An injection moulder needs a vacuum gripper for a take-out robot. It lifts a slotted conical ring off the mould and sets it down undamaged, still warm and easily bent.

The ring is 500 mm across and 50 mm high, with a 3 mm wall. Its level rim runs from a 360 mm opening to a shoulder at 392 mm diameter, blended at 8 mm radius. From there a cone falls outward at 41° below level. Twenty equal slots, 9 x 51 mm, run down the cone, centred at 222 mm radius. Ten 4.5 mm holes pierce the rim.

The robot's quick changer grips three studs on a 79 mm circle, with 14 mm heads standing 12 mm above a 100 mm tool face. Air passes through eight seats on a 38 mm circle. One slot lies 6° anticlockwise, seen from above, from the changer's flat. The robot supplies two switched vacuum lines at 60 kPa below ambient.

The maker is an automation workshop with machining, sheet metal, welding and plastics printing. Outside firms supply castings, mouldings, heat treatment, coatings and pneumatic parts.

| Need | Target or limit |
|---|---|
| Volume | 5 a year |
| Payload | 1 kg at 3 g along the tool axis, weight included, held twice over |
| One contact loses its seal | Payload still held at 3 g |
| Ring left unsupported between contacts | 300 mm at most, round mid-cone |
| Tool span | 620 mm circle |
| Ring's foot to stud tops | 180 mm |
| Clear height above the rim, inside the opening | 20 mm |
| Loose air lines | Within 150 mm of the axis |
| Tool mass | 2 kg |
| Downward knock at the outer end | 100 N, no damage |
| Ring temperature | 60 °C |
| Worn contacts | Changed by hand, no resetting |

The designer's answer:

## What the ring allows

The payload at 3 g weighs 1 x 3 x 9.81 = 29 N, so the tool must hold 59 N along its axis.

The level rim is 16 mm wide, and the shoulder blend leaves 13 mm of it flat. A 12 mm round pad with a 1 mm lip seals 79 mm² and pulls 4.7 N at 60 kPa. Five of them give 24 N, which is too little even before any derating.

The cone is better. Between two slots it offers about 60 mm of width, and below the shoulder's blend it is about 69 mm long down the slope. An oval pad of 50 x 25 mm fits there. Its sealed area is 48 x 23 mm with round ends, about 990 mm², so it pulls 59 N in theory. It is rated at 29 N.

## How many pads, and where

| Pads | Unsupported arc at mid-cone | Fit to twenty slots | Result |
|---|---|---|---|
| 4 | 325 mm | Repeats | Ring unsupported too far |
| 5 | 255 mm | Repeats every fourth slot | Chosen |
| 6 | 209 mm | Doesn't repeat | Pads land differently among the slots |

Five pads at their rating hold 5 x 29 x cos 41° = 109 N.

The arms stand symmetrically about the changer's flat. Each pad's middle is then 6° from the nearest slot, with about 5 mm between lip and slot. Play at the hub's spigot and pin can turn the pads by about 1.5 mm, so they stay clear.

## Reaching a face that looks outward

A pad must press square to the cone, so its axis runs down and inward, 41° from plumb. Each arm therefore goes out over the ring, turns through 131° and comes back. The elbow has a 19 mm middle radius. The hook after it is 41 mm long.

This drop also keeps the middle of the tool high. The lowest fitting under the hub is 27 mm above the rim. The elbows lie on a 550 mm circle, and the stud tops are 161 mm above the ring's foot.

## Air inside the arms

| Arm | Why it wins or loses |
|---|---|
| Bar with a hose along it | The hose runs out to about 220 mm radius; the limit is 150 mm |
| Bent tube, welded to a hub | One degree of weld pull moves a pad 168 x tan 1° = 2.9 mm, more than the lip can absorb |
| Milled from solid | A cutter can't make a closed channel round the elbow |
| Printed, with a channel inside | Chosen: free shape, light, no tooling for 25 arms a year |

The channel is 6 mm wide and lies 3 mm above the beam's middle, which leaves 3 mm of wall over it. Printed walls leak, so all channels are lined with thin epoxy. They are open at both ends for this.

ABS suits the warm ring. It softens near 95 °C, and only the rubber touches the moulding.

## The arm as a beam

The beam is 28 x 18 mm and deepens to 28 mm at the root. Pockets with crossed ribs lighten its underside.

A 100 N knock at the outermost point has a lever of 171.5 mm to the end of the flare, which gives 17.2 N m. There the pockets and channel leave about 900 mm³ of the solid section's 1,512 mm³ modulus, so the stress is about 17,200 / 900 = 19 MPa. Arms are printed on their side, so this stress runs along the strands and not across the layers.

At the root face the moment is 100 x 0.2235 = 22 N m. Four M4 screws on a 40 x 20 mm pattern take it. The upper pair sees about 400 N each, against a preload of 1.2 / (0.2 x 0.004) = 1,500 N.

ABS creeps under such a preload. Each screw therefore clamps a bonded steel sleeve against a brass insert. Two square spigots locate the arm and take the shear.

## Two circuits in one hub

One circuit would drop the ring as soon as one pad leaks. The near circuit serves the two arms beside the changer's flat and the arm opposite. The far circuit serves the other two.

The passages cross inside the hub. One of them dives under the far circuit with about 3 mm of wall between. In a milled hub this would take plugged cross drillings; a printed hub needs none.

A 9 x 3 mm O-ring seals each arm. Its groove is 2.3 mm deep, so it is squeezed by 0.7 / 3 = 23 %.

Two G1/8 elbows under the hub feed 6 mm hoses, which loop up to ports in the changer plate's rim. The hoses stay within about 128 mm of the axis, and each circuit can be unplugged and tested alone. The other six ports are spare.

## Pads that need no adjuster

The boss at each arm's tip is milled from the finished root face. Errors of flat and root, spigots, boss and rubber add up to 0.25 + 0.15 + 0.2 + 0.3 = 0.9 mm. The lips are set to squeeze by 1.2 mm, so every pad should touch.

An oval stem lets a pad go on only with its length down the slope. Two barbs hold it, and it pulls off by hand.

## Changer plate

Four M5 screws come up through the hub, each inside an aluminium sleeve as long as the hub is high. At 3 N m each clamps 3 kN. With friction of 0.15 on a 29 mm radius, the joint resists 4 x 3,000 x 0.15 x 0.029 = 52 N m about the axis. A spigot centres the plate and a spring pin clocks it.

## Pieces and processes

| Piece | Material | Process | What it asks of the shape |
|---|---|---|---|
| Arm, 5 | ABS | Filament printing, then milling | Pointed channel roof; flat root and boss |
| Hub, 1 | ABS | Filament printing, solid, then milling | Pointed airways; flats open to the cutter |
| Changer plate, 1 | Aluminium 6061-T6 | Turning, milling, jig drilling, hard anodising | Straight air drillings |
| Locking stud, 3 | 42CrMo4 | Turning, broaching, flank hardening, blackening | Relief behind the thread |
| Port bush, 2 | Brass C360 | Turning from hexagon bar | Hexagon as the bar comes |
| Pad stem, 5 | Aluminium 6061-T6 | Turning, milling | Oval cut in one set-up |

Pads, fittings, hoses, seals, inserts, sleeves, screws and the spring pin are bought.

## Assembly and service

1. Melt the inserts into the hub, and bond in its sleeves and bushes.
2. Fit the elbows before the plate screws, whose heads would block the spanner.
3. Fit cartridges, pin and studs to the plate, then screw it to the hub.
4. Bond sleeves and a stem into each arm, and push on the pad.
5. Lay in each O-ring and screw on the arm.
6. Push in the hoses and test each circuit for leaks.

An arm comes off with four screws. These have nylon patches, because liquid thread lockers crack ABS.

## Check against the brief

| Target | Verdict |
|---|---|
| 5 a year | Met: no piece needs a mould |
| 59 N hold | Met: 109 N at the pads' rating |
| One seal lost | Met at the pads' rating: 30.2 N against 29.4 N; to be tested on a warm ring, see below |
| 300 mm unsupported | Met: 255 mm |
| 620 mm span | Met: 550 mm |
| 180 mm height | Met: 161 mm |
| 20 mm above the rim | Met: 27 mm |
| Lines within 150 mm | Met: about 128 mm |
| 2 kg | To be tested: estimate 1.6 kg |
| 100 N knock | To be tested |
| 60 °C | To be tested: ABS softens near 95 °C, but the epoxy round the stems must be proved warm |
| Pads changed by hand, no resetting | To be tested: 0.9 mm error against 1.2 mm squeeze, of which the cone's curve, at 220 mm radius, takes 12.5² x sin 41° / (2 x 220) = 0.23 mm at their sides |

**Lost seal.** If a far pad leaks, the three near pads hold 49 N at their rating, which is enough. If a near pad leaks, the two far pads are left on one side of the centre, and the ring props itself against the idle pad between them. They then hold 0.69 x 2 x 29 x cos 41° = 30.2 N, against 29.4 N. At the theoretical 59 N a pad they hold 61 N. This sets the pads' width: at 17 mm each would seal 670 mm² and be rated at 20 N, and the two would hold only 21 N. It is the price of five pads on two circuits, and slowing the robot comes too late for a pad that fails in mid-swing. Before release, with the near circuit off, the far pair must hold a warm ring at 3 g without denting it.

**Knock.** The weakest spot is the fillet beside the upper root screws, where the load pulls across the printed layers. Before release a sample arm, screwed to a hub, must take 100 N down at its outer end without cracking there.

design.py (build123d, millimetres) builds the pieces and their assembly, and ends with product, the parts list, where each made piece names the folder of its shop programs. Its other words: bodies: what moves as one, the first standing still; joins: how the copies of a body hold; joints: a tree, each at 0 in the pose drawn; loose: taken away before the rest moves; flexible: thin and springy; order: each copy with the way it comes from, and how far; show: about six seconds of the product at work; stands: false if it is held, hung or bolted down; mounted: what a wall, door or bench holds; prop: only held or worked on; part_of: the larger machine; in_place: wound, tied or threaded where it sits; carries: the load of its use; yearly: how many are made in a year; spec: the ratings, loads, sizes and flows of such a product; turn: leaves its place by turning; tools: tool points with their payload.

FILE: design.py
"""Five-arm vacuum gripper: printed ABS arms with the vacuum led inside, on the tool plate of a quick changer."""

import math

from build123d import *


# Workpiece: a slotted conical ring
RING_D = 500
RING_OPENING = 360
RING_SHOULDER_R, RING_BLEND = 196, 8  # where the level rim turns into the cone
RING_H = 50
RING_WALL = 3
SLOPE = 41  # of the cone, and of each pad's axis from plumb
RING_SLOTS, RING_SLOT_L, RING_SLOT_W, RING_SLOT_R, RING_SLOT_AT = 20, 51, 9, 222, -102
RING_HOLES, RING_HOLE_D, RING_HOLE_R, RING_HOLE_AT = 10, 4.5, 185, -111

# Arm
ARMS = 5
ARM_ANGLES = [-90 + 360 / ARMS * k for k in range(ARMS)]
BEAM_W, BEAM_H, BEAM_EDGE = 28, 18, 1.2
BEAM_L = 195.5  # root face to the centre of the elbow
ELBOW_R = 19  # of the beam's middle line
HOOK_L = 41
ROOT_W, ROOT_T, ROOT_CORNER = 49, 7, 4.5  # the plate is as high as the hub
ROOT_SCREWS = (40, 20)
ROOT_BLEND = 1.8
FLARE_L, FLARE_H, FLARE_EDGE = 45, 28, 2.5  # the beam deepens toward the root
GUSSET_T, GUSSET_BLEND = 2.5, 3
BOSS_D, BOSS_L, BOSS_PROUD = 17, 19, 3.5  # round boss at the tip: behind and beyond the tip face
BOSS_BLEND, BOSS_TIP_BLEND = 5, 2  # into the hook's outer face, and into its tip face
BOSS_RISE = 4  # boss and pad lie this far outside the hook's middle line
LATTICE_WALL, LATTICE_RIB, LATTICE_DEPTH, LATTICE_CORNER = 2.5, 2, 4, 0.6
LATTICE_CELLS = 4  # under the beam
CHANNEL_D = 6  # all printed channels are lined with thin epoxy to make them airtight
CHANNEL_RISE = 3  # over the beam's middle line
PILOT_AF, PILOT_H, PILOT_CORNER, PILOT_SPACING = 7, 2, 1.5, 32  # two square spigots on their corners, which print without support
PILOT_PLAY, PILOT_END_PLAY = 0.1, 0.5  # milled; only the root plate bears on the hub, so the groove alone sets the seal's squeeze
LEAD_IN = 0.5
BOND_LINE = 0.15  # of toughened epoxy, in the milled pockets of stems and bushes

# Hub
HUB_D, HUB_H = 114, 32
HUB_FLAT_R = 51.5
SPIGOT_H, SPIGOT_PLAY = 11.5, 0.2
CHAMBER_D, CHAMBER_X = 12, 6  # joins the three arms of the near circuit; it lies off the axis, toward the plate's flat
BRIDGE_X = -9  # the far circuit joins its two arms straight across the hub
DIP_Z, DIP_L, DIP_START = 8.5, 18, 42  # one passage of the near circuit dives under that bridge
DETOUR_R, DETOUR_ANGLE = 43, 15  # its other two bend round the plate's screws
PASSAGE_BEND = 8
PORT_LAND = 5  # each passage is round for this length behind its seal
ORING_BORE, ORING_CORD, GROOVE_DEPTH, GROOVE_W = 9, 3, 2.3, 4  # squeezed 19 to 27 % between milled faces that are wiped with the channels' epoxy
INSERT_D, INSERT_L, INSERT_HOLE_L = 5.6, 10, 12  # set flush with the flat
INLET_R, INLET_SPREAD = 30, 80  # the two elbows, at equal angles from the plate's flat
RISER_D = 7
PIN_IN_HUB, PIN_PLAY = 7, 0.2  # the spring pin that clocks the plate

# Changer plate. Its angles count from the middle of its flat.
CLOCK = -54
PLATE_D, PLATE_H, PLATE_BORE, PLATE_EDGE = 100, 18, 20, 0.5
STEP_D, STEP_DEPTH = 78, 2  # both recesses have walls of 45 degrees
WELL_D, WELL_DEPTH = 65, 4.5
FLAT_R = 48
MODULE_SPACING, MODULE_Z, MODULE_THREAD, MODULE_PITCH = 19, 4.5, 3, 0.5
MODULE_TAP_L, MODULE_DRILL_L = 6, 8
STUD_R, STUD_SEAT_D = 39.5, 16
STUD_ANGLES = [0, 120, 240]
FIX_R, FIX_THREAD, FIX_PITCH = 29, 5, 0.8
FIX_ANGLES = [45, 135, 225, 315]
PIN_ANGLES = [0, 180]  # the second hole is spare
SEAT_R, SEAT_D, SEAT_DEPTH = 19, 9, 1.5
SEAT_BORE, SEAT_BORE_L = 5, 7.5
AIRWAY_D = 4
# Air ports, as (angle of the seat on top, angle of the mouth on the rim). Two run askew to miss a stud
PORTS = [(way * seat, way * mouth) for way in (1, -1) for seat, mouth in ((30, 30), (70, 70), (110, 102), (150, 150))]
HOSE_PORT = 70

# Locking stud
STUD_H, STUD_HEAD_D, STUD_HEAD_H, STUD_CROWN = 14, 14, 6.5, 3.5
STUD_NECK_D, STUD_NECK_ROOT, STUD_BASE_D, STUD_BASE_H = 10, 0.5, 15, 3
STUD_THREAD, STUD_PITCH, STUD_THREAD_L = 6, 1, 12  # tightened to 6 N m with thread locker
STUD_RELIEF_D, STUD_RELIEF_L, STUD_RELIEF_ROOT = 4.6, 2, 0.5
STUD_SOCKET_AF = 4
STUD_SOCKET_PLAY, STUD_SOCKET_L, STUD_SOCKET_DRILL_L = 0.04, 4, 5

# Port bush and gasket, G1/8 to ISO 228
G18_D, G18_PITCH = 9.73, 0.907
BUSH_AF, BUSH_D, BUSH_L, BUSH_EDGE = 17, 19, 10, 0.3  # hexagon with turned corners: without its bond, 10 N m presses the pocket's walls with 40 MPa
BUSH_PROUD, BUSH_POCKET_CORNER = 0.8, 2.2  # it stands on the pocket's floor and proud of the hub, so the gasket meets brass only
BUSH_GROOVE_W, BUSH_GROOVE_DEPTH = 1.5, 0.3  # key for the epoxy, midway along
GASKET_D, GASKET_BORE, GASKET_T = 14, 10, 1

# Oval suction pad
PAD_L, PAD_W, PAD_H = 50, 25, 25  # so wide that the far circuit's two pads hold the payload at 3 g
PAD_LIP_H, PAD_SKIRT_H, PAD_DRAW = 2.5, 6, 2  # the skirt narrows by PAD_DRAW a side
PAD_BACK_L, PAD_BACK_W, PAD_BACK_H = 41, 16, 11
PAD_NECK_D = 18  # the neck bears on the boss
PAD_CAVITY, PAD_LIP_W, PAD_BORE = 4, 1, 5
PAD_CLEATS, PAD_CLEAT = (-15, -10, -5, 5, 10, 15), (1.5, 13, 1.5)  # keep a thin workpiece from being drawn in
# The lip gives 2.5 mm before the cleats touch. Hub flat, root face, pilots and boss are milled, so a lip stands 0.9 mm high or low at worst:
# 0.25 from the lean of flat and root face, 0.15 from the pilots, 0.2 from the boss and 0.3 from the rubber.
PAD_SQUEEZE = 1.2  # the lip spreads on the cone; it is drawn unbent

# Pad stem. One oval runs from the arm's pocket into the pad's socket, so a pad goes on only with its length down the cone.
STEM_OVAL = (13, 9)  # its length lies across the hook; to turn on it, the rubber would have to stretch 2 mm a side
STEM_SHANK_L, STEM_KEY_L, STEM_KEY_TAPER, STEM_BORE = 10, 6, 1.5, 4  # in the arm, and in the pad
STEM_GROOVE_D, STEM_GROOVE_W = 11, 2.5  # key for the epoxy, midway along the shank
STEM_POST_D, STEM_POST_L, STEM_GRIP = 7, 9, 0.3  # the rubber is stretched by STEM_GRIP on post and oval
STEM_BARB, STEM_BARB_L, STEM_BARBS = 0.8, 2, (2.5, 7)

# Push-in fittings for 6 mm tube
HOSE_D, HOSE_BORE = 6, 4
CARTRIDGE_D, CARTRIDGE_L, CARTRIDGE_TIGHT, CARTRIDGE_STOP = 10, 13, 0.04, 11
CARTRIDGE_PROUD = 0.5
COLLAR_D, COLLAR_T, COLLAR_STROKE = 11.5, 1.5, 0.8
COLLAR_FLUTES, COLLAR_FLUTE_D, COLLAR_FLUTE_DEPTH = 10, 3, 0.5  # on the elbows' blue rings
COLLET_L, COLLET_WALL, COLLET_BEAD, COLLET_BEAD_L, COLLET_BITE = 5, 0.9, 0.3, 1.5, 0.08
FITTING_THREAD_L, FITTING_HEX, FITTING_HEX_H, FITTING_BORE, FITTING_SWIVEL_L, FITTING_STOP = 6, 13, 5, 4.2, 4, 4
FITTING_BODY_D, FITTING_DROP, FITTING_REACH = 12.8, 14, 18.7
# Hose loops, as (radius, degrees turned from the port toward the elbow, height over the hub's underside); no bend is tighter than 22 mm
NEAR_LOOP = [(79.5, 1.4, 40.5), (99.5, 2.1, 35.5), (109, 3.6, 26.5), (112, 6.1, 7.5), (101.5, 8.4, -7.5), (89.5, 10.1, -12.5)]
FAR_LOOP = [(93.5, 1.3, 37.5), (111.5, 2, 28), (121.5, 2.9, 17.5), (125, 4.7, 2.5), (117, 7.6, -12), (102, 10, -18)]

# Screws, sleeves and pin. Each screw clamps a bonded metal sleeve, so no preload rests on ABS. A nylon patch locks it, since liquid lockers crack ABS.
ROOT_THREAD, ROOT_PITCH, ROOT_SCREW_L, ROOT_WASHER_D, ROOT_WASHER_T = 4, 0.7, 16, 8, 0.5  # 1.2 N m
ROOT_SLEEVE_D, ROOT_SLEEVE_BORE = 6, 4.5  # as long as the root plate is thick; it bears 1.5 kN on its insert's face, 170 MPa
FIX_SCREW_L, FIX_WASHER_D, FIX_WASHER_T = 45, 15, 1  # 3 N m
FIX_SLEEVE_D, FIX_SLEEVE_BORE = 8, 5.5  # as long as the hub is high; it bears 3 kN, 140 MPa at its ends, and friction holds 50 N m about the axis
SLEEVE_PLAY, SLEEVE_EDGE = 0.1, 0.2  # the play is for the epoxy, in drilled holes
ROOT_LEAD_IN = 0.3  # of the holes for root sleeves and inserts
PIN_D, PIN_L, PIN_WALL, PIN_CHAMFER, PIN_SLOT = 4, 16, 0.8, 0.75, 0.48  # ISO 8752 as fitted; it is 4.4 to 4.6 across when free

DRILL_POINT = 0.3  # length of a 118 degree point, in diameters
UP, DOWN = (Align.CENTER, Align.CENTER, Align.MIN), (Align.CENTER, Align.CENTER, Align.MAX)
SIN, COS, TAN = (f(math.radians(SLOPE)) for f in (math.sin, math.cos, math.tan))

# The arm's origin is the middle of its root face, with x outward. TIP lies on the hook's end, x along the hook, z toward its outer face.
ELBOW_CENTRE = Vector(BEAM_L, 0, -ELBOW_R)
HOOK_WAY, HOOK_OUT = Vector(-SIN, 0, -COS), Vector(COS, 0, -SIN)
TIP = Plane(ELBOW_CENTRE + HOOK_OUT * ELBOW_R + HOOK_WAY * HOOK_L, x_dir=HOOK_WAY, z_dir=HOOK_OUT)
PAD_SEAT = Plane(TIP.from_local_coords((BOSS_PROUD, 0, BOSS_RISE)), x_dir=HOOK_OUT, z_dir=HOOK_WAY)
LIP = PAD_SEAT.origin + HOOK_WAY * (PAD_H - PAD_SQUEEZE)
# The pads stand on the cone, which sets the height of all the rest.
BEAM_Z = RING_H - (HUB_FLAT_R + LIP.X - RING_SHOULDER_R) * TAN - LIP.Z
HUB_Z = BEAM_Z - HUB_H / 2
PLATE_Z = HUB_Z + HUB_H
PASSAGE_Z = HUB_H / 2 + CHANNEL_RISE
BUSH_DEPTH = BUSH_L - BUSH_PROUD
STEM_POCKET = tuple(size + 2 * BOND_LINE for size in STEM_OVAL)
INLET_ANGLES = [CLOCK - INLET_SPREAD, CLOCK + INLET_SPREAD]
FITTING_OUTLET = Location((0, 0, FITTING_DROP), (0, 90, 0))


def polar(radius, angle, z=0):
    return Vector(radius * math.cos(math.radians(angle)), radius * math.sin(math.radians(angle)), z)


def root_face(angle):
    """A flat of the hub, z outward and y up."""
    return Plane(polar(HUB_FLAT_R, angle, HUB_H / 2), x_dir=polar(1, angle + 90), z_dir=polar(1, angle))


def port_mouth(seat, mouth):
    """Where an air port leaves the plate's rim, z outward along its drilling."""
    at = polar(PLATE_D / 2, mouth, PLATE_H / 2)
    return Plane(at, x_dir=(0, 0, 1), z_dir=at - polar(SEAT_R, seat, PLATE_H / 2))


def airway_length(seat, mouth):
    return (polar(PLATE_D / 2, mouth) - polar(SEAT_R, seat)).length


def teardrop():
    """Section of the vacuum channels: its point, along +y, lets the printer close the roof without support."""
    r = CHANNEL_D / 2
    side = r * math.sqrt(0.5)
    with BuildSketch(mode=Mode.PRIVATE) as section:
        with BuildLine():
            ThreePointArc((-side, side), (0, -r), (side, side))
            Polyline((side, side), (0, 2 * side), (-side, side))
        make_face()
    return section.sketch


def turned(*points):
    """A round body or hole from its half section, as (radius, z)."""
    with BuildPart(mode=Mode.PRIVATE) as body:
        with BuildSketch(Plane.XZ):
            Polygon(*points, align=None)
        revolve(axis=Axis.Z)
    return body.part


def drilled(diameter, depth):
    """A blind hole down from z = 0, with the drill's point."""
    r = diameter / 2
    return turned((0, 1), (r, 1), (r, -depth), (0, -depth - DRILL_POINT * diameter))


def lattice(length):
    """The four pockets that two crossed ribs leave in one cell of the arm's underside."""
    width = BEAM_W - 2 * LATTICE_WALL
    with BuildSketch(mode=Mode.PRIVATE) as cell:
        Rectangle(length, width)
        for way in (1, -1):
            Rectangle(2 * length, LATTICE_RIB, rotation=way * math.degrees(math.atan2(width, length)), mode=Mode.SUBTRACT)
        fillet(cell.vertices(), LATTICE_CORNER)
    return cell.sketch


def pad_boss():
    """The boss, with a rounded back, on a piece of the hook's outer face into which it blends. z = 0 is the face that the pad bears on."""
    r, blend = BOSS_D / 2, BOSS_TIP_BLEND
    with BuildPart(mode=Mode.PRIVATE) as boss:
        Cylinder(r, BOSS_L + BOSS_PROUD, align=DOWN)
        fillet(boss.edges().group_by(Axis.Z)[0], BOSS_D / 4)
        chamfer(boss.edges().group_by(Axis.Z)[-1], LEAD_IN)
        with BuildSketch(Plane.XY.offset(-BOSS_PROUD)):
            with Locations((BEAM_H / 2 - BOSS_RISE, 0)):
                Rectangle(BEAM_H - BEAM_EDGE, BEAM_W - 2 * BEAM_EDGE, align=(Align.MAX, Align.CENTER))
        extrude(amount=-BOSS_L - BOSS_BLEND)
        fillet([e for e in boss.edges(Select.NEW) if e.center().Z < -BOSS_PROUD - 1], BOSS_BLEND)
        with BuildPart(mode=Mode.PRIVATE) as collar:
            with BuildSketch(Plane.XZ):
                with Locations((r, -BOSS_PROUD)):
                    Rectangle(blend, blend, align=Align.MIN)
                with Locations((r + blend, blend - BOSS_PROUD)):
                    Circle(blend, mode=Mode.SUBTRACT)
            revolve(axis=Axis.Z)
            extrude(boss.faces().filter_by(Plane.XY).filter_by_position(Axis.Z, -BOSS_PROUD - 0.1, -BOSS_PROUD + 0.1), amount=BOSS_PROUD, mode=Mode.INTERSECT)
        add(collar.part)
    return boss.part


def make_arm():
    flare_end = ROOT_T + FLARE_L
    root = Plane.YZ
    with BuildLine() as middle:
        Line((flare_end, 0, 0), (BEAM_L, 0, 0))
        elbow = TangentArc((BEAM_L, 0, 0), ELBOW_CENTRE + HOOK_OUT * ELBOW_R, tangent=(1, 0, 0))
        Line(elbow @ 1, TIP.origin)
    with BuildLine() as airway:
        Line((0, 0, CHANNEL_RISE), (BEAM_L, 0, CHANNEL_RISE))
        bend = TangentArc((BEAM_L, 0, CHANNEL_RISE), ELBOW_CENTRE + HOOK_OUT * (ELBOW_R + CHANNEL_RISE), tangent=(1, 0, 0))
        Line(bend @ 1, TIP.from_local_coords((0, 0, CHANNEL_RISE)))

    with BuildPart() as gussets:
        with BuildSketch(root.offset(ROOT_T)) as cross:
            Rectangle(ROOT_W + 2, GUSSET_T)
            Rectangle(BEAM_W, GUSSET_T + 2 * GUSSET_BLEND + 2)
            fillet([v for v in cross.vertices() if abs(v.X) < BEAM_W / 2 + 0.1 and abs(v.Y) < GUSSET_T], GUSSET_BLEND)
        extrude(amount=FLARE_L)
        with BuildSketch():
            Polygon((ROOT_T, -ROOT_W / 2), (flare_end, -BEAM_W / 2), (flare_end, BEAM_W / 2), (ROOT_T, ROOT_W / 2), align=None)
        extrude(amount=BEAM_H, both=True, mode=Mode.INTERSECT)

    with BuildPart() as arm:
        # beam, elbow and hook
        with BuildSketch(root.offset(flare_end)):
            RectangleRounded(BEAM_W, BEAM_H, BEAM_EDGE)
        sweep(path=middle.line)
        # flare and root plate
        with BuildSketch(root.offset(ROOT_T)):
            RectangleRounded(BEAM_W, FLARE_H, FLARE_EDGE)
        with BuildSketch(root.offset(flare_end)):
            RectangleRounded(BEAM_W, BEAM_H, BEAM_EDGE)
        loft(ruled=True)
        with BuildSketch(root):
            RectangleRounded(ROOT_W, HUB_H, ROOT_CORNER)
        extrude(amount=ROOT_T)
        fillet(arm.faces().filter_by(Axis.X).sort_by(Axis.X)[1].inner_wires()[0].edges(), ROOT_BLEND)
        add(gussets.part)
        # longer blends from the beam's top and bottom into the plate
        with BuildSketch(Plane.XZ):
            with BuildLine():
                toe = (ROOT_T + 2 * ROOT_BLEND, FLARE_H / 2 - ROOT_BLEND * (FLARE_H - BEAM_H) / FLARE_L)
                heel = (ROOT_T, FLARE_H / 2 + ROOT_BLEND)
                RadiusArc(toe, heel, 3 * ROOT_BLEND)
                Polyline(heel, (ROOT_T, BEAM_H / 2), (toe[0], BEAM_H / 2), toe)
            make_face()
            mirror(about=Plane.XZ)
        extrude(amount=BEAM_W / 2 - FLARE_EDGE - 0.2, both=True)
        # boss for the pad
        with Locations(PAD_SEAT):
            add(pad_boss())
        # lattice under the beam and the hook, and a plain pocket inside the elbow
        first = ROOT_T + 2 * ROOT_BLEND + LATTICE_WALL
        pitch = (BEAM_L - first) / LATTICE_CELLS
        with BuildSketch(Plane.XY.offset(LATTICE_DEPTH - BEAM_H / 2)):
            with Locations([(first + pitch * (k + 0.5) - LATTICE_RIB / 2, 0) for k in range(LATTICE_CELLS)]):
                add(lattice(pitch - LATTICE_RIB))
        extrude(amount=-FLARE_H, mode=Mode.SUBTRACT)
        with BuildSketch(TIP.offset(LATTICE_DEPTH - BEAM_H / 2)):
            with Locations((-(HOOK_L + LATTICE_WALL - LATTICE_RIB) / 2, 0)):
                add(lattice(HOOK_L - LATTICE_WALL - LATTICE_RIB))
        extrude(amount=-LATTICE_DEPTH, mode=Mode.SUBTRACT)
        with BuildSketch(root.offset(BEAM_L)):
            with Locations((0, (LATTICE_DEPTH - BEAM_H - 1) / 2)):
                Rectangle(BEAM_W - 2 * LATTICE_WALL, LATTICE_DEPTH + 1)
        revolve(axis=Axis(ELBOW_CENTRE, (0, 1, 0)), revolution_arc=90 + SLOPE, mode=Mode.SUBTRACT)
        # pilots, which locate the arm and take the shear
        with BuildSketch(root):
            with GridLocations(PILOT_SPACING, 0, 2, 1):
                RectangleRounded(PILOT_AF, PILOT_AF, PILOT_CORNER, rotation=45)
        extrude(amount=-PILOT_H)
        chamfer(arm.edges().group_by(Axis.X)[0], LEAD_IN)
        # holes for the sleeves
        r = (ROOT_SLEEVE_D + SLEEVE_PLAY) / 2
        with Locations(-root), GridLocations(*ROOT_SCREWS, 2, 2):
            CounterSinkHole(r, r + ROOT_LEAD_IN, ROOT_T, 90)
        # vacuum channel, pointed toward +y, which is up in the printer
        with BuildSketch(Plane((0, 0, CHANNEL_RISE), x_dir=(0, 0, -1), z_dir=(1, 0, 0))):
            add(teardrop())
        sweep(path=airway.line, mode=Mode.SUBTRACT)
        # oval pocket, which clocks the stem and stops it on its floor
        with BuildSketch(PAD_SEAT):
            SlotOverall(*STEM_POCKET, rotation=90)
        extrude(amount=-STEM_SHANK_L, mode=Mode.SUBTRACT)
        chamfer(arm.faces().filter_by(PAD_SEAT).sort_by_distance(PAD_SEAT.origin)[0].inner_wires()[0].edges(), LEAD_IN)
    return arm.part


def hub_passage(*corners):
    """A channel through the given corners, whose angles count from the plate's flat. It starts level."""
    corners = [Vector(corner).rotate(Axis.Z, CLOCK) for corner in corners]
    with BuildPart(mode=Mode.PRIVATE) as passage:
        with BuildLine() as way:
            if len(corners) > 2:
                FilletPolyline(*corners, radius=PASSAGE_BEND)
            else:
                Line(*corners)
        heading = (corners[1] - corners[0]).normalized()
        with BuildSketch(Plane(corners[0], x_dir=Vector(0, 0, 1).cross(heading), z_dir=heading)):
            add(teardrop())
        sweep(path=way.line)
    return passage.part


def riser(diameter, floor):
    """An upright airway, with a pointed roof over the passages that meet it."""
    r, eaves = diameter / 2, PASSAGE_Z + CHANNEL_D / 3
    return turned((0, floor), (r, floor), (r, eaves), (0, eaves + r))


def make_hub():
    flats = [root_face(a) for a in ARM_ANGLES]
    with BuildPart() as hub:
        with BuildSketch():
            Circle(HUB_D / 2)
            RegularPolygon(HUB_FLAT_R, ARMS, major_radius=False, rotation=ARM_ANGLES[0] + 180 / ARMS, mode=Mode.INTERSECT)
        extrude(amount=HUB_H)
        chamfer(hub.edges().filter_by(Plane.XY), LEAD_IN)
        with Locations((0, 0, HUB_H)):
            Cylinder((PLATE_BORE - SPIGOT_PLAY) / 2, SPIGOT_H, align=UP)
        chamfer(hub.edges().group_by(Axis.Z)[-1], LEAD_IN)
        # each flat: pockets for the arm's pilots, seal groove, port and four insert holes
        with BuildSketch(*flats):
            with GridLocations(PILOT_SPACING, 0, 2, 1):
                RectangleRounded(PILOT_AF + 2 * PILOT_PLAY, PILOT_AF + 2 * PILOT_PLAY, PILOT_CORNER + PILOT_PLAY, rotation=45)
        extrude(amount=-PILOT_H - PILOT_END_PLAY, mode=Mode.SUBTRACT)
        chamfer([edge for face in hub.faces().filter_by(Axis.Z, reverse=True) for wire in face.inner_wires() for edge in wire.edges()], LEAD_IN)
        with BuildSketch(*flats):
            with Locations((0, CHANNEL_RISE)):
                Circle(ORING_BORE / 2 + GROOVE_W)
                Circle(ORING_BORE / 2, mode=Mode.SUBTRACT)
        extrude(amount=-GROOVE_DEPTH, mode=Mode.SUBTRACT)
        with BuildSketch(*flats):
            with Locations((0, CHANNEL_RISE)):
                Circle(CHANNEL_D / 2)
        extrude(amount=-PORT_LAND, mode=Mode.SUBTRACT)
        r = INSERT_D / 2
        insert_hole = turned((0, 0), (r + ROOT_LEAD_IN, 0), (r, -ROOT_LEAD_IN), (r, -INSERT_HOLE_L), (0, -INSERT_HOLE_L))
        with Locations(*flats), GridLocations(*ROOT_SCREWS, 2, 2):
            add(insert_hole, mode=Mode.SUBTRACT)
        # near circuit: from the near elbow to a chamber, and on to the two arms beside the plate's flat and the arm opposite
        port, step = HUB_FLAT_R - PORT_LAND, 360 / ARMS
        chamber = Vector(CHAMBER_X, 0, PASSAGE_Z)
        with Locations(polar(CHAMBER_X, CLOCK)):
            add(riser(CHAMBER_D, DIP_Z - CHANNEL_D / 2 - 0.5), mode=Mode.SUBTRACT)
        add(hub_passage(polar(INLET_R, -INLET_SPREAD, PASSAGE_Z), chamber - Vector(0, CHAMBER_D / 4)), mode=Mode.SUBTRACT)
        for way in (1, -1):
            angle = way * step / 2
            add(hub_passage(polar(port, angle, PASSAGE_Z), polar(DETOUR_R, angle, PASSAGE_Z), polar(FIX_R, angle - way * DETOUR_ANGLE, PASSAGE_Z),
                            chamber + polar(CHAMBER_D / 3, angle)), mode=Mode.SUBTRACT)
        add(hub_passage((-port, 0, PASSAGE_Z), (-DIP_START, 0, PASSAGE_Z), (BRIDGE_X - DIP_L / 2, 0, DIP_Z), (CHAMBER_X, 0, DIP_Z)), mode=Mode.SUBTRACT)
        # far circuit: from the far elbow to a bridge between the other two arms
        angle = 1.5 * step
        bend = BRIDGE_X / math.cos(math.radians(angle))
        add(hub_passage(*[polar(r, a, PASSAGE_Z) for r, a in ((port, angle), (bend, angle), (bend, -angle), (port, -angle))]), mode=Mode.SUBTRACT)
        inlet = polar(INLET_R, INLET_SPREAD, PASSAGE_Z)
        add(hub_passage(inlet, (BRIDGE_X, inlet.Y, PASSAGE_Z)), mode=Mode.SUBTRACT)
        # hexagon pockets for the two bushes, and their risers
        inlets = [Plane(polar(INLET_R, a), x_dir=polar(1, a), z_dir=(0, 0, 1)) for a in INLET_ANGLES]
        with BuildSketch(*inlets) as pocket:
            RegularPolygon(BUSH_AF / 2 + BOND_LINE, 6, major_radius=False)
            fillet(pocket.vertices(), BUSH_POCKET_CORNER)
        extrude(amount=BUSH_DEPTH, mode=Mode.SUBTRACT)
        chamfer([edge for wire in hub.faces().sort_by(Axis.Z)[0].inner_wires() for edge in wire.edges()], LEAD_IN)
        with Locations(*inlets):
            add(riser(RISER_D, 0), mode=Mode.SUBTRACT)
        # sleeves and pin of the changer plate
        r = (FIX_SLEEVE_D + SLEEVE_PLAY) / 2
        with Locations([polar(FIX_R, CLOCK + a, HUB_H) for a in FIX_ANGLES]):
            CounterSinkHole(r, r + LEAD_IN, HUB_H, 90)
        with Locations(polar(FIX_R, CLOCK + PIN_ANGLES[0], HUB_H)):
            CounterSinkHole((PIN_D + PIN_PLAY) / 2, (PIN_D + PIN_PLAY) / 2 + LEAD_IN, PIN_IN_HUB + 1, 90)
    return hub.part


def make_changer_plate():
    r, bore, e = PLATE_D / 2, PLATE_BORE / 2, PLATE_EDGE
    step, floor = PLATE_H - STEP_DEPTH, PLATE_H - WELL_DEPTH
    with BuildPart() as plate:
        add(turned((bore + e, 0), (r - e, 0), (r, e), (r, PLATE_H - e), (r - e, PLATE_H), (STEP_D / 2, PLATE_H), (STEP_D / 2 - STEP_DEPTH, step),
                   (WELL_D / 2, step), (WELL_D / 2 - step + floor, floor), (bore + e, floor), (bore, floor - e), (bore, e)))
        # flat and tapped holes for an electrical module
        split(bisect_by=Plane.YZ.offset(FLAT_R), keep=Keep.BOTTOM)
        with Locations(Plane.YZ.offset(FLAT_R)), Locations((-MODULE_SPACING / 2, MODULE_Z), (MODULE_SPACING / 2, MODULE_Z)):
            add(drilled(MODULE_THREAD - MODULE_PITCH, MODULE_DRILL_L), mode=Mode.SUBTRACT)
            Cylinder(MODULE_THREAD / 2, MODULE_TAP_L, align=DOWN, mode=Mode.SUBTRACT)
        # spot faces and threads of the locking studs
        with Locations([polar(STUD_R, a, step) for a in STUD_ANGLES]):
            Cylinder(STUD_SEAT_D / 2, STEP_DEPTH, align=UP, mode=Mode.SUBTRACT)
            Hole(STUD_THREAD / 2)
        # threads and pin holes for the hub, from below
        with Locations([polar(FIX_R, a) for a in FIX_ANGLES]):
            Hole(FIX_THREAD / 2)
        with Locations(*[Plane(polar(FIX_R, a), z_dir=(0, 0, -1)) for a in PIN_ANGLES]):
            CounterSinkHole(PIN_D / 2, PIN_D / 2 + LEAD_IN, PLATE_H, 90)
        # air ports: a seat for the robot half's seal, a drilling to the rim, and a bore for the cartridge
        s = SEAT_D / 2
        with Locations([polar(SEAT_R, seat, floor) for seat, mouth in PORTS]):
            add(turned((0, 0), (s + e, 0), (s, -e), (s, -SEAT_DEPTH), (0, -SEAT_DEPTH)), mode=Mode.SUBTRACT)
            add(drilled(SEAT_BORE, SEAT_BORE_L), mode=Mode.SUBTRACT)
        for port in PORTS:
            with Locations(port_mouth(*port)):
                add(drilled(AIRWAY_D, airway_length(*port)), mode=Mode.SUBTRACT)
                add(drilled(CARTRIDGE_D, CARTRIDGE_L), mode=Mode.SUBTRACT)
                add(turned((0, 1), (CARTRIDGE_D / 2 + LEAD_IN + 1, 1), (0, -CARTRIDGE_D / 2 - LEAD_IN)), mode=Mode.SUBTRACT)
    return plate.part


def stud_outline():
    """Corners of the stud's half section, from the thread's tip up to the crown; z = 0 is the face it seats on."""
    thread, relief, base, neck, head = (d / 2 for d in (STUD_THREAD, STUD_RELIEF_D, STUD_BASE_D, STUD_NECK_D, STUD_HEAD_D))
    jaw = STUD_H - STUD_HEAD_H
    return [(relief, -STUD_THREAD_L), (thread, thread - relief - STUD_THREAD_L), (thread, -STUD_RELIEF_L), (relief, -STUD_RELIEF_L), (relief, 0), (base, 0),
            (base, STUD_BASE_H - LEAD_IN), (base - LEAD_IN, STUD_BASE_H), (neck, STUD_BASE_H), (neck, jaw - head + neck), (head, jaw), (head, STUD_H)]


def make_locking_stud():
    with BuildPart() as stud:
        add(turned((0, -STUD_THREAD_L), *stud_outline(), (0, STUD_H)))
        fillet(stud.edges().group_by(Axis.Z)[-1], STUD_CROWN)
        fillet([e for e in stud.edges().filter_by(GeomType.CIRCLE) if math.isclose(e.radius, STUD_NECK_D / 2)], STUD_NECK_ROOT)
        fillet(stud.edges().filter_by(GeomType.CIRCLE).filter_by_position(Axis.Z, -STUD_RELIEF_L, 0).group_by(SortBy.RADIUS)[0], STUD_RELIEF_ROOT)
        with Locations((0, 0, STUD_H)):
            add(drilled(STUD_SOCKET_AF, STUD_SOCKET_DRILL_L), mode=Mode.SUBTRACT)
        with BuildSketch(Plane.XY.offset(STUD_H)):
            RegularPolygon((STUD_SOCKET_AF + STUD_SOCKET_PLAY) / 2, 6, major_radius=False)
        extrude(amount=-STUD_SOCKET_L, mode=Mode.SUBTRACT)
    return stud.part


def make_port_bush():
    r, face = BUSH_D / 2, BUSH_AF / 2 - BUSH_EDGE
    with BuildPart() as bush:
        add(turned((0, 0), (face, 0), (r, face - r), (r, r - face - BUSH_L), (face, -BUSH_L), (0, -BUSH_L)))
        with BuildSketch():
            RegularPolygon(BUSH_AF / 2, 6, major_radius=False)
        extrude(amount=-BUSH_L, mode=Mode.INTERSECT)
        with BuildSketch(Plane.XY.offset(-BUSH_L / 2)):
            Circle(BUSH_D)
            Circle(BUSH_AF / 2 - BUSH_GROOVE_DEPTH, mode=Mode.SUBTRACT)
        extrude(amount=BUSH_GROOVE_W / 2, both=True, mode=Mode.SUBTRACT)
        Hole(G18_D / 2)  # G1/8
    return bush.part


def flat_ring(outer, bore, thickness):
    with BuildPart() as ring:
        Cylinder(outer / 2, thickness, align=UP)
        Hole(bore / 2)
    return ring.part


def make_gasket():
    return flat_ring(GASKET_D, GASKET_BORE, GASKET_T)


def make_root_washer():
    return flat_ring(ROOT_WASHER_D, ROOT_THREAD, ROOT_WASHER_T)


def make_plate_washer():
    return flat_ring(FIX_WASHER_D, FIX_THREAD, FIX_WASHER_T)


def sleeve(outer, bore, length):
    """A compression limiter, with a lead-in at the end that enters first."""
    with BuildPart() as tube:
        Cylinder(outer / 2, length, align=UP)
        chamfer(tube.edges().group_by(Axis.Z)[-1], SLEEVE_EDGE)
        Hole(bore / 2)
    return tube.part


def make_root_sleeve():
    return sleeve(ROOT_SLEEVE_D, ROOT_SLEEVE_BORE, ROOT_T)


def make_plate_sleeve():
    return sleeve(FIX_SLEEVE_D, FIX_SLEEVE_BORE, HUB_H)


def make_insert():
    with BuildPart() as insert:
        Cylinder(INSERT_D / 2, INSERT_L, align=DOWN)
        Hole(ROOT_THREAD / 2)
    return insert.part


def cap_screw(d, length, head, key):
    """ISO 4762."""
    with BuildPart() as screw:
        Cylinder(head / 2, d, align=UP)
        chamfer(screw.edges().group_by(Axis.Z)[-1], d / 10)
        Cylinder(d / 2, length, align=DOWN)
        chamfer(screw.edges().group_by(Axis.Z)[0], 0.12 * d)
        with BuildSketch(Plane.XY.offset(d)):
            RegularPolygon(key / 2, 6, major_radius=False)
        extrude(amount=-0.55 * d, mode=Mode.SUBTRACT)
    return screw.part


def make_root_screw():
    return cap_screw(ROOT_THREAD, ROOT_SCREW_L, 7, 3)


def make_plate_screw():
    return cap_screw(FIX_THREAD, FIX_SCREW_L, 8.5, 4)


def make_spring_pin():
    with BuildPart() as pin:
        Cylinder(PIN_D / 2, PIN_L, align=DOWN)
        chamfer(pin.edges().filter_by(GeomType.CIRCLE), PIN_CHAMFER, PIN_WALL / 2)
        Hole(PIN_D / 2 - PIN_WALL)
        with Locations((0, -PIN_D / 2, 0)):
            Box(PIN_SLOT, PIN_D, PIN_L, align=DOWN, mode=Mode.SUBTRACT)
    return pin.part


def make_root_seal():
    with BuildPart() as seal:
        Torus((ORING_BORE + ORING_CORD) / 2, ORING_CORD / 2)
    return seal.part


def stem_head(grip=0):
    """The part of the stem that stands in the pad: oval key and barbed post. With grip, the pad's socket for it."""
    length, width = (size - grip for size in STEM_OVAL)
    post, key = (STEM_POST_D - grip) / 2, STEM_KEY_L
    barbs = [p for z in STEM_BARBS for p in ((post, key + z), (post + STEM_BARB, key + z), (post, key + z + STEM_BARB_L))]
    shoulder = length / 2 - STEM_KEY_TAPER
    with BuildPart(mode=Mode.PRIVATE) as head:
        add(turned((0, 0), (shoulder + key, 0), (shoulder, key), (post, key), *barbs, (0, key + STEM_POST_L)))
        with BuildSketch():
            SlotOverall(length, width, rotation=90)
        extrude(amount=key + STEM_POST_L, mode=Mode.INTERSECT)
    return head.part


def make_pad_stem():
    with BuildPart() as stem:
        with BuildSketch():
            SlotOverall(*STEM_OVAL, rotation=90)
        extrude(amount=-STEM_SHANK_L)
        chamfer(stem.edges().group_by(Axis.Z)[0], LEAD_IN)
        with BuildSketch(Plane.XY.offset(-STEM_SHANK_L / 2)):
            Circle(STEM_GROOVE_D)
            Circle(STEM_GROOVE_D / 2, mode=Mode.SUBTRACT)
        extrude(amount=STEM_GROOVE_W / 2, both=True, mode=Mode.SUBTRACT)
        add(stem_head())
        Hole(STEM_BORE / 2)
    return stem.part


def make_pad():
    face = Plane.XY.offset(PAD_H)
    with BuildPart() as pad:
        # lip and skirt
        with BuildSketch(face):
            SlotOverall(PAD_L, PAD_W)
        extrude(amount=-PAD_LIP_H)
        with BuildSketch(face.offset(-PAD_LIP_H)):
            SlotOverall(PAD_L, PAD_W)
        with BuildSketch(face.offset(-PAD_SKIRT_H)):
            SlotOverall(PAD_L - 2 * PAD_DRAW, PAD_W - 2 * PAD_DRAW)
        loft(ruled=True)
        # stiff back and neck
        with BuildSketch(face.offset(-PAD_SKIRT_H)):
            SlotOverall(PAD_BACK_L, PAD_BACK_W)
        extrude(amount=PAD_SKIRT_H - PAD_BACK_H)
        fillet(pad.faces().sort_by(Axis.Z)[0].edges(), 1.5)
        neck, foot = PAD_NECK_D / 2, PAD_H - PAD_SKIRT_H
        add(turned((0, 0), (neck, 0), (neck, foot - 3), (PAD_W / 2 - PAD_DRAW - 0.5, foot), (0, foot)))
        # hollow with its cleats
        with BuildSketch(face):
            SlotOverall(PAD_L - 2 * PAD_LIP_W, PAD_W - 2 * PAD_LIP_W)
        with BuildSketch(face.offset(-PAD_CAVITY)):
            SlotOverall(PAD_BACK_L, PAD_BACK_W)
        loft(ruled=True, mode=Mode.SUBTRACT)
        with Locations(face.offset(-PAD_CAVITY)), Locations([(x, 0) for x in PAD_CLEATS]):
            Box(*PAD_CLEAT, align=UP)
        add(stem_head(STEM_GRIP), mode=Mode.SUBTRACT)
        Hole(PAD_BORE / 2)
    return pad.part


def collet(proud):
    """Release collar of a push-in fitting, whose mouth lies at z = proud. Its claws grip the tube, and its bead keeps it in."""
    r, tube, sleeve = COLLAR_D / 2, (HOSE_D - COLLET_BITE) / 2, HOSE_D / 2 + COLLET_WALL
    foot, bead, under, top = proud - COLLET_L, proud - COLLET_L + COLLET_BEAD_L, proud + COLLAR_STROKE, proud + COLLAR_STROKE + COLLAR_T
    return turned((tube, foot), (sleeve + COLLET_BEAD, foot), (sleeve + COLLET_BEAD, bead), (sleeve, bead), (sleeve, under), (r, under), (r, top - 0.4),
                  (r - 0.4, top), (tube + LEAD_IN, top), (tube, top - LEAD_IN))


def collet_room(proud, stop):
    """The fitting's bore, from its mouth at z = proud down to the tube's stop."""
    tube, sleeve = HOSE_D / 2, HOSE_D / 2 + COLLET_WALL
    floor, bead = proud - COLLET_L - COLLAR_STROKE, proud - COLLET_L + COLLET_BEAD_L
    return turned((0, proud), (sleeve, proud), (sleeve, bead), (sleeve + COLLET_BEAD, bead), (sleeve + COLLET_BEAD, floor), (tube, floor), (tube, stop), (0, stop))


def make_cartridge():
    r, nose = (CARTRIDGE_D + CARTRIDGE_TIGHT) / 2, -CARTRIDGE_L - 2 * DRILL_POINT * LEAD_IN
    with BuildPart() as cartridge:
        add(turned((AIRWAY_D / 2, nose), (r - LEAD_IN, nose), (r, nose + 1), (r, CARTRIDGE_PROUD), (AIRWAY_D / 2, CARTRIDGE_PROUD)))
        add(collet_room(CARTRIDGE_PROUD, -CARTRIDGE_STOP), mode=Mode.SUBTRACT)
    return cartridge.part


def make_cartridge_collar():
    return collet(CARTRIDGE_PROUD)


def make_elbow_stud():
    with BuildPart() as stud:
        with BuildSketch():
            RegularPolygon(FITTING_HEX / 2, 6, major_radius=False)
        extrude(amount=FITTING_HEX_H)
        Cylinder(G18_D / 2, FITTING_THREAD_L, align=DOWN)
        chamfer(stud.edges().group_by(Axis.Z)[0], 0.6 * G18_PITCH)
        Cylinder(FITTING_BORE / 2 + 1, FITTING_HEX_H + FITTING_SWIVEL_L, align=UP)  # the body swivels on this
        Hole(FITTING_BORE / 2)
    return stud.part


def make_elbow_body():
    r = FITTING_BODY_D / 2
    with BuildPart() as body:
        with Locations((0, 0, FITTING_HEX_H)):
            Cylinder(r, FITTING_DROP - FITTING_HEX_H, align=UP)
        with Locations(FITTING_OUTLET):
            Cylinder(r, FITTING_REACH, align=UP)
            Sphere(r)
        chamfer(body.faces().sort_by(Axis.X)[-1].edges(), 0.6)
        with Locations((0, 0, FITTING_HEX_H)):
            Cylinder(FITTING_BORE / 2 + 1, FITTING_SWIVEL_L, align=UP, mode=Mode.SUBTRACT)
            Cylinder(FITTING_BORE / 2, FITTING_DROP - FITTING_HEX_H, align=UP, mode=Mode.SUBTRACT)
        with Locations(FITTING_OUTLET):
            Sphere(FITTING_BORE / 2, mode=Mode.SUBTRACT)
            Cylinder(FITTING_BORE / 2, FITTING_REACH, align=UP, mode=Mode.SUBTRACT)
            add(collet_room(FITTING_REACH, FITTING_STOP), mode=Mode.SUBTRACT)
    return body.part


def make_elbow_collar():
    with BuildPart() as collar:
        with Locations(FITTING_OUTLET):
            add(collet(FITTING_REACH))
        # flutes for the fingers
        with BuildSketch(Plane(FITTING_OUTLET).offset(FITTING_REACH)):
            with PolarLocations((COLLAR_D + COLLAR_FLUTE_D) / 2 - COLLAR_FLUTE_DEPTH, COLLAR_FLUTES):
                Circle(COLLAR_FLUTE_D / 2)
        extrude(amount=COLLAR_STROKE + COLLAR_T, mode=Mode.SUBTRACT)
    return collar.part


def hose(way, loop):
    """A tube from a port of the plate to an elbow under the hub, about the hub's origin."""
    port, inlet = CLOCK + way * HOSE_PORT, CLOCK + way * INLET_SPREAD
    top, low = HUB_H + PLATE_H / 2, -BUSH_PROUD - GASKET_T - FITTING_DROP
    start, leave = polar(PLATE_D / 2 - CARTRIDGE_STOP, port, top), polar(PLATE_D / 2 + 2 * HOSE_D, port, top)
    arrive, end = polar(INLET_R + FITTING_REACH + 2 * HOSE_D, inlet, low), polar(INLET_R + FITTING_STOP, inlet, low)
    with BuildPart() as tube:
        with BuildLine() as path:
            Line(start, leave)
            Spline(leave, *[polar(r, port + way * turn, z) for r, turn, z in loop], arrive, tangents=(polar(1, port), polar(-1, inlet)))
            Line(arrive, end)
        with BuildSketch(Plane(start, z_dir=polar(1, port))):
            Circle(HOSE_D / 2)
            Circle(HOSE_BORE / 2, mode=Mode.SUBTRACT)
        sweep(path=path.line)
    return tube.part


def make_near_hose():
    return hose(-1, NEAR_LOOP)


def make_far_hose():
    return hose(1, FAR_LOOP)


def on_cone(radius):
    return RING_H - (radius - RING_SHOULDER_R) * TAN


def make_workpiece():
    rim, inner = RING_D / 2, RING_SHOULDER_R - RING_WALL * math.tan(math.radians(SLOPE / 2))
    foot = inner + (RING_H - RING_WALL) / TAN
    with BuildPart() as ring:
        add(turned((RING_OPENING / 2, RING_H), (RING_SHOULDER_R, RING_H), (rim, on_cone(rim)), (rim, 0), (foot, 0), (inner, RING_H - RING_WALL),
                   (RING_OPENING / 2, RING_H - RING_WALL)))
        for radius, blend in ((RING_SHOULDER_R, RING_BLEND), (inner, RING_BLEND - RING_WALL)):
            fillet([e for e in ring.edges().filter_by(GeomType.CIRCLE) if math.isclose(e.radius, radius)], blend)
        slots = [RING_SLOT_AT + 360 / RING_SLOTS * k for k in range(RING_SLOTS)]
        with BuildSketch(*[Plane(polar(RING_SLOT_R, a, on_cone(RING_SLOT_R)), x_dir=polar(COS, a, -SIN), z_dir=polar(SIN, a, COS)) for a in slots]):
            RectangleRounded(RING_SLOT_L, RING_SLOT_W, RING_SLOT_W / 3)
        extrude(amount=2 * RING_WALL, both=True, mode=Mode.SUBTRACT)
        with PolarLocations(RING_HOLE_R, RING_HOLES, RING_HOLE_AT):
            Hole(RING_HOLE_D / 2)
    return ring.part

# Places
HUB_AT = Pos(0, 0, HUB_Z)
PLATE_AT = Pos(0, 0, PLATE_Z) * Rot(0, 0, CLOCK)
ARMS_AT = [Rot(0, 0, a) * Pos(HUB_FLAT_R, 0, BEAM_Z) for a in ARM_ANGLES]
FLATS_AT = [HUB_AT * root_face(a).location for a in ARM_ANGLES]
SCREWS_AT = [flat * spot for flat in FLATS_AT for spot in GridLocations(*ROOT_SCREWS, 2, 2).locations]
TIPS_AT = [arm * PAD_SEAT.location for arm in ARMS_AT]
INLETS_AT = [HUB_AT * Rot(0, 0, a) * Pos(INLET_R, 0, -BUSH_PROUD) * Rot(180, 0, 0) for a in INLET_ANGLES]
PORTS_AT = [PLATE_AT * port_mouth(*port).location for port in PORTS]
FIXINGS_AT = [HUB_AT * Pos(polar(FIX_R, CLOCK + a)) * Rot(180, 0, 0) for a in FIX_ANGLES]
ON_GASKET = Pos(0, 0, GASKET_T)

if __name__ == "__main__":
    arm, stud, bush, gasket = make_arm(), make_locking_stud(), make_port_bush(), make_gasket()
    insert, root_seal, root_washer, root_screw = make_insert(), make_root_seal(), make_root_washer(), make_root_screw()
    plate_washer, plate_screw, pad_stem, pad = make_plate_washer(), make_plate_screw(), make_pad_stem(), make_pad()
    root_sleeve, plate_sleeve = make_root_sleeve(), make_plate_sleeve()
    cartridge, cartridge_collar = make_cartridge(), make_cartridge_collar()
    elbow_stud, elbow_body, elbow_collar = make_elbow_stud(), make_elbow_body(), make_elbow_collar()
    assembly = Compound(children=[
        HUB_AT * make_hub(),  # Hub-1
        PLATE_AT * make_changer_plate(),  # Changer plate-1
        *[PLATE_AT * Pos(polar(STUD_R, a, PLATE_H - STEP_DEPTH)) * stud for a in STUD_ANGLES],  # Locking stud
        PLATE_AT * Pos(polar(FIX_R, PIN_ANGLES[0], PIN_L - PIN_IN_HUB)) * make_spring_pin(),  # Spring pin-1
        *[at * cartridge for at in PORTS_AT],  # Cartridge
        *[at * cartridge_collar for at in PORTS_AT],  # Cartridge collar
        *[at * Pos(0, 0, -HUB_H) * plate_sleeve for at in FIXINGS_AT],  # Plate sleeve
        *[at * plate_washer for at in FIXINGS_AT],  # Plate washer
        *[at * Pos(0, 0, FIX_WASHER_T) * plate_screw for at in FIXINGS_AT],  # Plate screw
        *[at * arm for at in ARMS_AT],  # Arm
        *[at * Pos(0, CHANNEL_RISE, -GROOVE_DEPTH / 2) * root_seal for at in FLATS_AT],  # Root seal
        *[at * insert for at in SCREWS_AT],  # Insert
        *[at * root_sleeve for at in SCREWS_AT],  # Root sleeve
        *[at * Pos(0, 0, ROOT_T) * root_washer for at in SCREWS_AT],  # Root washer
        *[at * Pos(0, 0, ROOT_T + ROOT_WASHER_T) * root_screw for at in SCREWS_AT],  # Root screw
        *[at * bush for at in INLETS_AT],  # Port bush
        *[at * gasket for at in INLETS_AT],  # Gasket
        *[at * pad_stem for at in TIPS_AT],  # Pad stem
        *[at * pad for at in TIPS_AT],  # Suction pad
        *[at * ON_GASKET * elbow_stud for at in INLETS_AT],  # Elbow stud
        *[at * ON_GASKET * elbow_body for at in INLETS_AT],  # Elbow body
        *[at * ON_GASKET * elbow_collar for at in INLETS_AT],  # Elbow collar
        HUB_AT * make_near_hose(),  # Near hose-1
        HUB_AT * make_far_hose(),  # Far hose-1
        Pos(0, 0, 0) * make_workpiece(),  # Workpiece-1
    ])


def copies(piece, first, last=None):
    return [f"{piece}-{k}" for k in range(first, (last or first) + 1)]


def thread(male, d, pitch, start, end):
    return {"male": male, "d": d, "pitch": pitch, "from": list(start), "to": list(end)}


def shank(d, pitch, length):
    return [thread(True, d, pitch, (0, 0, 0), (0, 0, -length))]


def put(names, way, travel):
    return {"put": names, "from": list(way), "travel": travel}


def outward(place):
    return Plane(place).z_dir


def arm_steps(k):
    """Arm k is finished aside with its sleeves and pad, then pushed onto the hub and screwed down."""
    tip, flat = outward(TIPS_AT[k - 1]), outward(FLATS_AT[k - 1])
    return [
        {"group": f"arm {k}", "steps": [{"put": copies("Arm", k)}, put(copies("Root sleeve", 4 * k - 3, 4 * k), -flat, 20),
                                        *[put(copies(piece, k), tip, 30) for piece in ("Pad stem", "Suction pad")]]},
        put(copies("Root seal", k), flat, 20),
        put([f"@arm {k}"], flat, 30),
        *[put([f"Root screw-{n}", f"Root washer-{n}"], flat, 30) for n in range(4 * k - 3, 4 * k + 1)],
    ]


PAD = "oval vacuum suction pad, 50 x 25 over the lip, nitrile, push-on, with oval anti-twist socket, 29 N"
CARTRIDGE = "push-in cartridge, 6 mm tube, for a 10 mm bore, 10 bar and vacuum"
ELBOW = "compact swivel push-in elbow with blue release ring, G1/8 to 6 mm tube, 10 bar and vacuum"
ROOT_SCREW = f"socket cap screw M{ROOT_THREAD}x{ROOT_SCREW_L} to ISO 4762, 8.8, with nylon locking patch and captive small washer"
PLATE_SCREW = f"socket cap screw M{FIX_THREAD}x{FIX_SCREW_L} to ISO 4762, 8.8, with nylon locking patch and captive large washer"
TUBE = "polyurethane tube 6 x 4, black"
NEAR_PORT, FAR_PORT = (PORTS.index((way * HOSE_PORT, way * HOSE_PORT)) + 1 for way in (-1, 1))
BELOW, ABOVE = (0, 0, -1), (0, 0, 1)
APPROACH = 120
NEXT_SLOT = (RING_SLOT_AT - ARM_ANGLES[0]) % (360 / RING_SLOTS)  # degrees from each pad to its nearest slot
PAYLOAD_KG = 1

product = {
    "name": "Five-arm vacuum gripper",
    "yearly": 5,
    "part_of": "take-out robot of an injection moulding machine",
    "pieces": {
        "Hub": {"folder": "hub", "material": "ABS", "finish": "#e6d222 plastic"},
        "Arm": {"folder": "arm", "material": "ABS", "finish": "#e6d222 plastic"},
        "Changer plate": {"folder": "changer_plate", "material": "aluminium 6061-T6", "finish": "#625e58 anodised aluminium",
                          "threads": [thread(False, STUD_THREAD, STUD_PITCH, polar(STUD_R, a, PLATE_H - STEP_DEPTH), polar(STUD_R, a)) for a in STUD_ANGLES]},
        "Locking stud": {"folder": "locking_stud", "material": "alloy steel 42CrMo4", "finish": "blackened steel",
                         "threads": [thread(True, STUD_THREAD, STUD_PITCH, (0, 0, -STUD_RELIEF_L), (0, 0, -STUD_THREAD_L))]},
        "Port bush": {"folder": "port_bush", "material": "brass C360", "finish": "brass"},
        "Pad stem": {"folder": "pad_stem", "material": "aluminium 6061-T6", "finish": "aluminium"},
        "Spring pin": {"bought": f"slotted spring pin ISO 8752 {PIN_D} x {PIN_L}, heavy duty, 11.24 kN", "material": "spring steel", "finish": "oiled spring steel", "grams": 0.93},
        "Cartridge": {"bought": CARTRIDGE, "material": "brass", "finish": "nickel", "grams": 4},
        "Cartridge collar": {"bought": CARTRIDGE, "material": "pom", "finish": "black plastic", "grams": 0.3},
        "Plate sleeve": {"bought": f"compression limiter for M{FIX_THREAD}, {FIX_SLEEVE_D} x {FIX_SLEEVE_BORE} x {HUB_H}, aluminium", "material": "aluminium 6061-T6",
                         "finish": "aluminium", "grams": 2.3},
        "Plate washer": {"bought": PLATE_SCREW, "material": "mild steel", "finish": "zinc steel", "grams": 1.2},
        "Plate screw": {"bought": PLATE_SCREW, "material": "bolt steel 23MnB4", "finish": "zinc steel", "grams": 8.5, "threads": shank(FIX_THREAD, FIX_PITCH, FIX_SCREW_L)},
        "Root seal": {"bought": f"ORING {ORING_BORE}x{ORING_CORD}", "material": "rubber NBR"},
        "Insert": {"bought": f"brass heat-set insert M{ROOT_THREAD} x {INSERT_L}, knurled, for a {INSERT_D} mm hole", "material": "brass", "finish": "brass", "grams": 1.2,
                   "threads": [thread(False, ROOT_THREAD, ROOT_PITCH, (0, 0, 0), (0, 0, -INSERT_L))]},
        "Root sleeve": {"bought": f"compression limiter for M{ROOT_THREAD}, {ROOT_SLEEVE_D} x {ROOT_SLEEVE_BORE} x {ROOT_T}, steel", "material": "mild steel",
                        "finish": "zinc steel", "grams": 0.7},
        "Root washer": {"bought": ROOT_SCREW, "material": "mild steel", "finish": "zinc steel", "grams": 0.14},
        "Root screw": {"bought": ROOT_SCREW, "material": "bolt steel 23MnB4", "finish": "zinc steel", "grams": 2.5, "threads": shank(ROOT_THREAD, ROOT_PITCH, ROOT_SCREW_L)},
        "Gasket": {"bought": "sealing washer G1/8, 10 x 14 x 1, polyamide", "material": "PA6", "finish": "black plastic", "grams": 0.1},
        "Suction pad": {"bought": PAD, "material": "nitrile rubber", "finish": "black rubber", "grams": 10},
        "Elbow stud": {"bought": ELBOW, "material": "brass", "finish": "nickel", "grams": 8.9, "threads": shank(G18_D, G18_PITCH, FITTING_THREAD_L)},
        "Elbow body": {"bought": ELBOW, "material": "pbt", "finish": "black plastic", "grams": 3.9},
        "Elbow collar": {"bought": ELBOW, "material": "pom", "finish": "#2a78d0 plastic", "grams": 0.3},
        "Near hose": {"bought": TUBE, "material": "TPU", "finish": "black plastic", "flexible": True, "grams": 3.5},
        "Far hose": {"bought": TUBE, "material": "TPU", "finish": "black plastic", "flexible": True, "grams": 4},
        "Workpiece": {"bought": "the customer's moulding: slotted conical ring, 500 mm", "material": "ABS", "finish": "white plastic", "prop": True},
    },
    "bodies": {"gripper": [], "workpiece": ["Workpiece-1"]},  # the fittings' swivels and release collars move only at fitting, and have no joints
    "joins": [
        ["Spring pin-1", "Changer plate-1", "press"],
        *[[name, "Changer plate-1", "press"] for name in copies("Cartridge", 1, len(PORTS))],  # the cartridge's barb and outer seal are left off
        *[[name, "Hub-1", "press"] for name in copies("Insert", 1, 4 * ARMS)],  # melted in; the knurl, 0.5 larger than its hole, is left off
        *[[name, "Hub-1", "glue"] for name in copies("Port bush", 1, len(INLETS_AT)) + copies("Plate sleeve", 1, len(FIX_ANGLES))],
        *[[name, f"Arm-{k}", "glue"] for k in range(1, ARMS + 1) for name in copies("Pad stem", k) + copies("Root sleeve", 4 * k - 3, 4 * k)],
        *[[f"Suction pad-{k}", f"Pad stem-{k}", "snap"] for k in range(1, ARMS + 1)],
        # The fittings' claws hold the hoses until the collar is pressed, and their lip seals are left off
        ["Near hose-1", f"Cartridge collar-{NEAR_PORT}", "clamp"], ["Near hose-1", "Elbow collar-1", "clamp"],
        ["Far hose-1", f"Cartridge collar-{FAR_PORT}", "clamp"], ["Far hose-1", "Elbow collar-2", "clamp"],
    ],
    "joints": [{"name": "pick", "type": "turn-slide", "on": "gripper", "moves": "workpiece", "at": [0, 0, RING_H], "axis": BELOW,
                "range": {"slide": [0, APPROACH], "turn": [-180, 180]}, "loose": True}],
    "tools": [{"on": "Hub-1", "at": [0, 0, BEAM_Z + LIP.Z], "payload_kg": PAYLOAD_KG}],  # the middle of the circle of pads
    "order": [
        {"put": ["Hub-1"]},
        *[put(copies("Insert", 4 * k + 1, 4 * k + 4), outward(flat), 20) for k, flat in enumerate(FLATS_AT)],
        put(copies("Plate sleeve", 1, len(FIX_ANGLES)), ABOVE, 40),
        put(copies("Port bush", 1, len(INLETS_AT)), BELOW, 20),
        put(copies("Gasket", 1, len(INLETS_AT)), BELOW, 20),
        # The elbows go in before the plate's screws, whose heads would be in the spanner's way.
        *[put([f"Elbow stud-{k}", f"Elbow body-{k}", f"Elbow collar-{k}"], BELOW, 25) for k in (1, 2)],
        {"group": "changer", "steps": [
            {"put": ["Changer plate-1"]},
            *[put([f"Cartridge-{k}", f"Cartridge collar-{k}"], outward(at), 25) for k, at in enumerate(PORTS_AT, 1)],
            put(["Spring pin-1"], BELOW, 20),
            put(copies("Locking stud", 1, len(STUD_ANGLES)), ABOVE, 25),
        ]},
        put(["@changer"], ABOVE, 30),
        *[put([f"Plate screw-{n}", f"Plate washer-{n}"], BELOW, 60) for n in range(1, len(FIX_ANGLES) + 1)],
        *[step for k in range(1, ARMS + 1) for step in arm_steps(k)],
        {"put": ["Near hose-1"], "in_place": "threaded"},
        {"put": ["Far hose-1"], "in_place": "threaded"},
        put(["Workpiece-1"], BELOW, APPROACH),
    ],
    "show": [
        {"move": {"pick.slide": APPROACH}, "seconds": 1.2},  # a puff of air lets the ring go
        {"move": {"pick.turn": NEXT_SLOT}, "seconds": 0.6},  # the next one lies with its slots under the pads
        {"move": {"pick.slide": APPROACH / 4}, "seconds": 1.2},  # approach
        {"move": {"pick.turn": 0}, "seconds": 1},  # turn until the pads miss the slots
        {"move": {"pick.slide": 0}, "seconds": 1},  # seat the lips
        {"move": {"pick.slide": 0}, "seconds": 1},  # vacuum on, carry
    ],
    "stands": False,
    "mounted": copies("Locking stud", 1, len(STUD_ANGLES)),  # the robot half of the changer grips these and draws the plate against its face
    # Each stud is preloaded with 5 kN; tool and payload at 3 g hang on the three with 80 N.
    # No electrics are on the tool: the robot has an ejector, filter, vacuum switch and blow-off valve for each of the two circuits, and the stop circuit.
    # Air path: pad, stem, arm channel, root seal, hub passage, elbow, hose, port of the changer plate. The six spare ports don't join it.
    # Suction at 0.6 bar below ambient: 5 pads x 990 mm2 x 0.06 MPa x cos 41 = 224 N along the axis, 7.6 times the payload at 3 g.
    # The pads are rated at about half of that, 109 N, which is 11 times the payload's weight.
    "carries": [{"on": copies("Suction pad", 1, ARMS), "newtons": 3 * 9.81 * PAYLOAD_KG}],  # the payload at 3 g
    "spec": {
        "grams": 1600,
        "loads": [{"on": name, "newtons": 10, "way": BELOW, "at": at.position} for name, at in zip(copies("Arm", 1, ARMS), TIPS_AT)],
        "flows": [{"of": "air", "bar": -0.6, "in": (at * Pos(0, 0, PAD_H - PAD_CAVITY - 1)).position, "bore": 3.5,
                   "out": Vector(0, 0, PLATE_Z) + polar(SEAT_R, CLOCK + way * HOSE_PORT, PLATE_H - WELL_DEPTH - SEAT_DEPTH - 0.5)}
                  for at, way in zip(TIPS_AT, (-1, -1, 1, -1, 1))],
    },
}
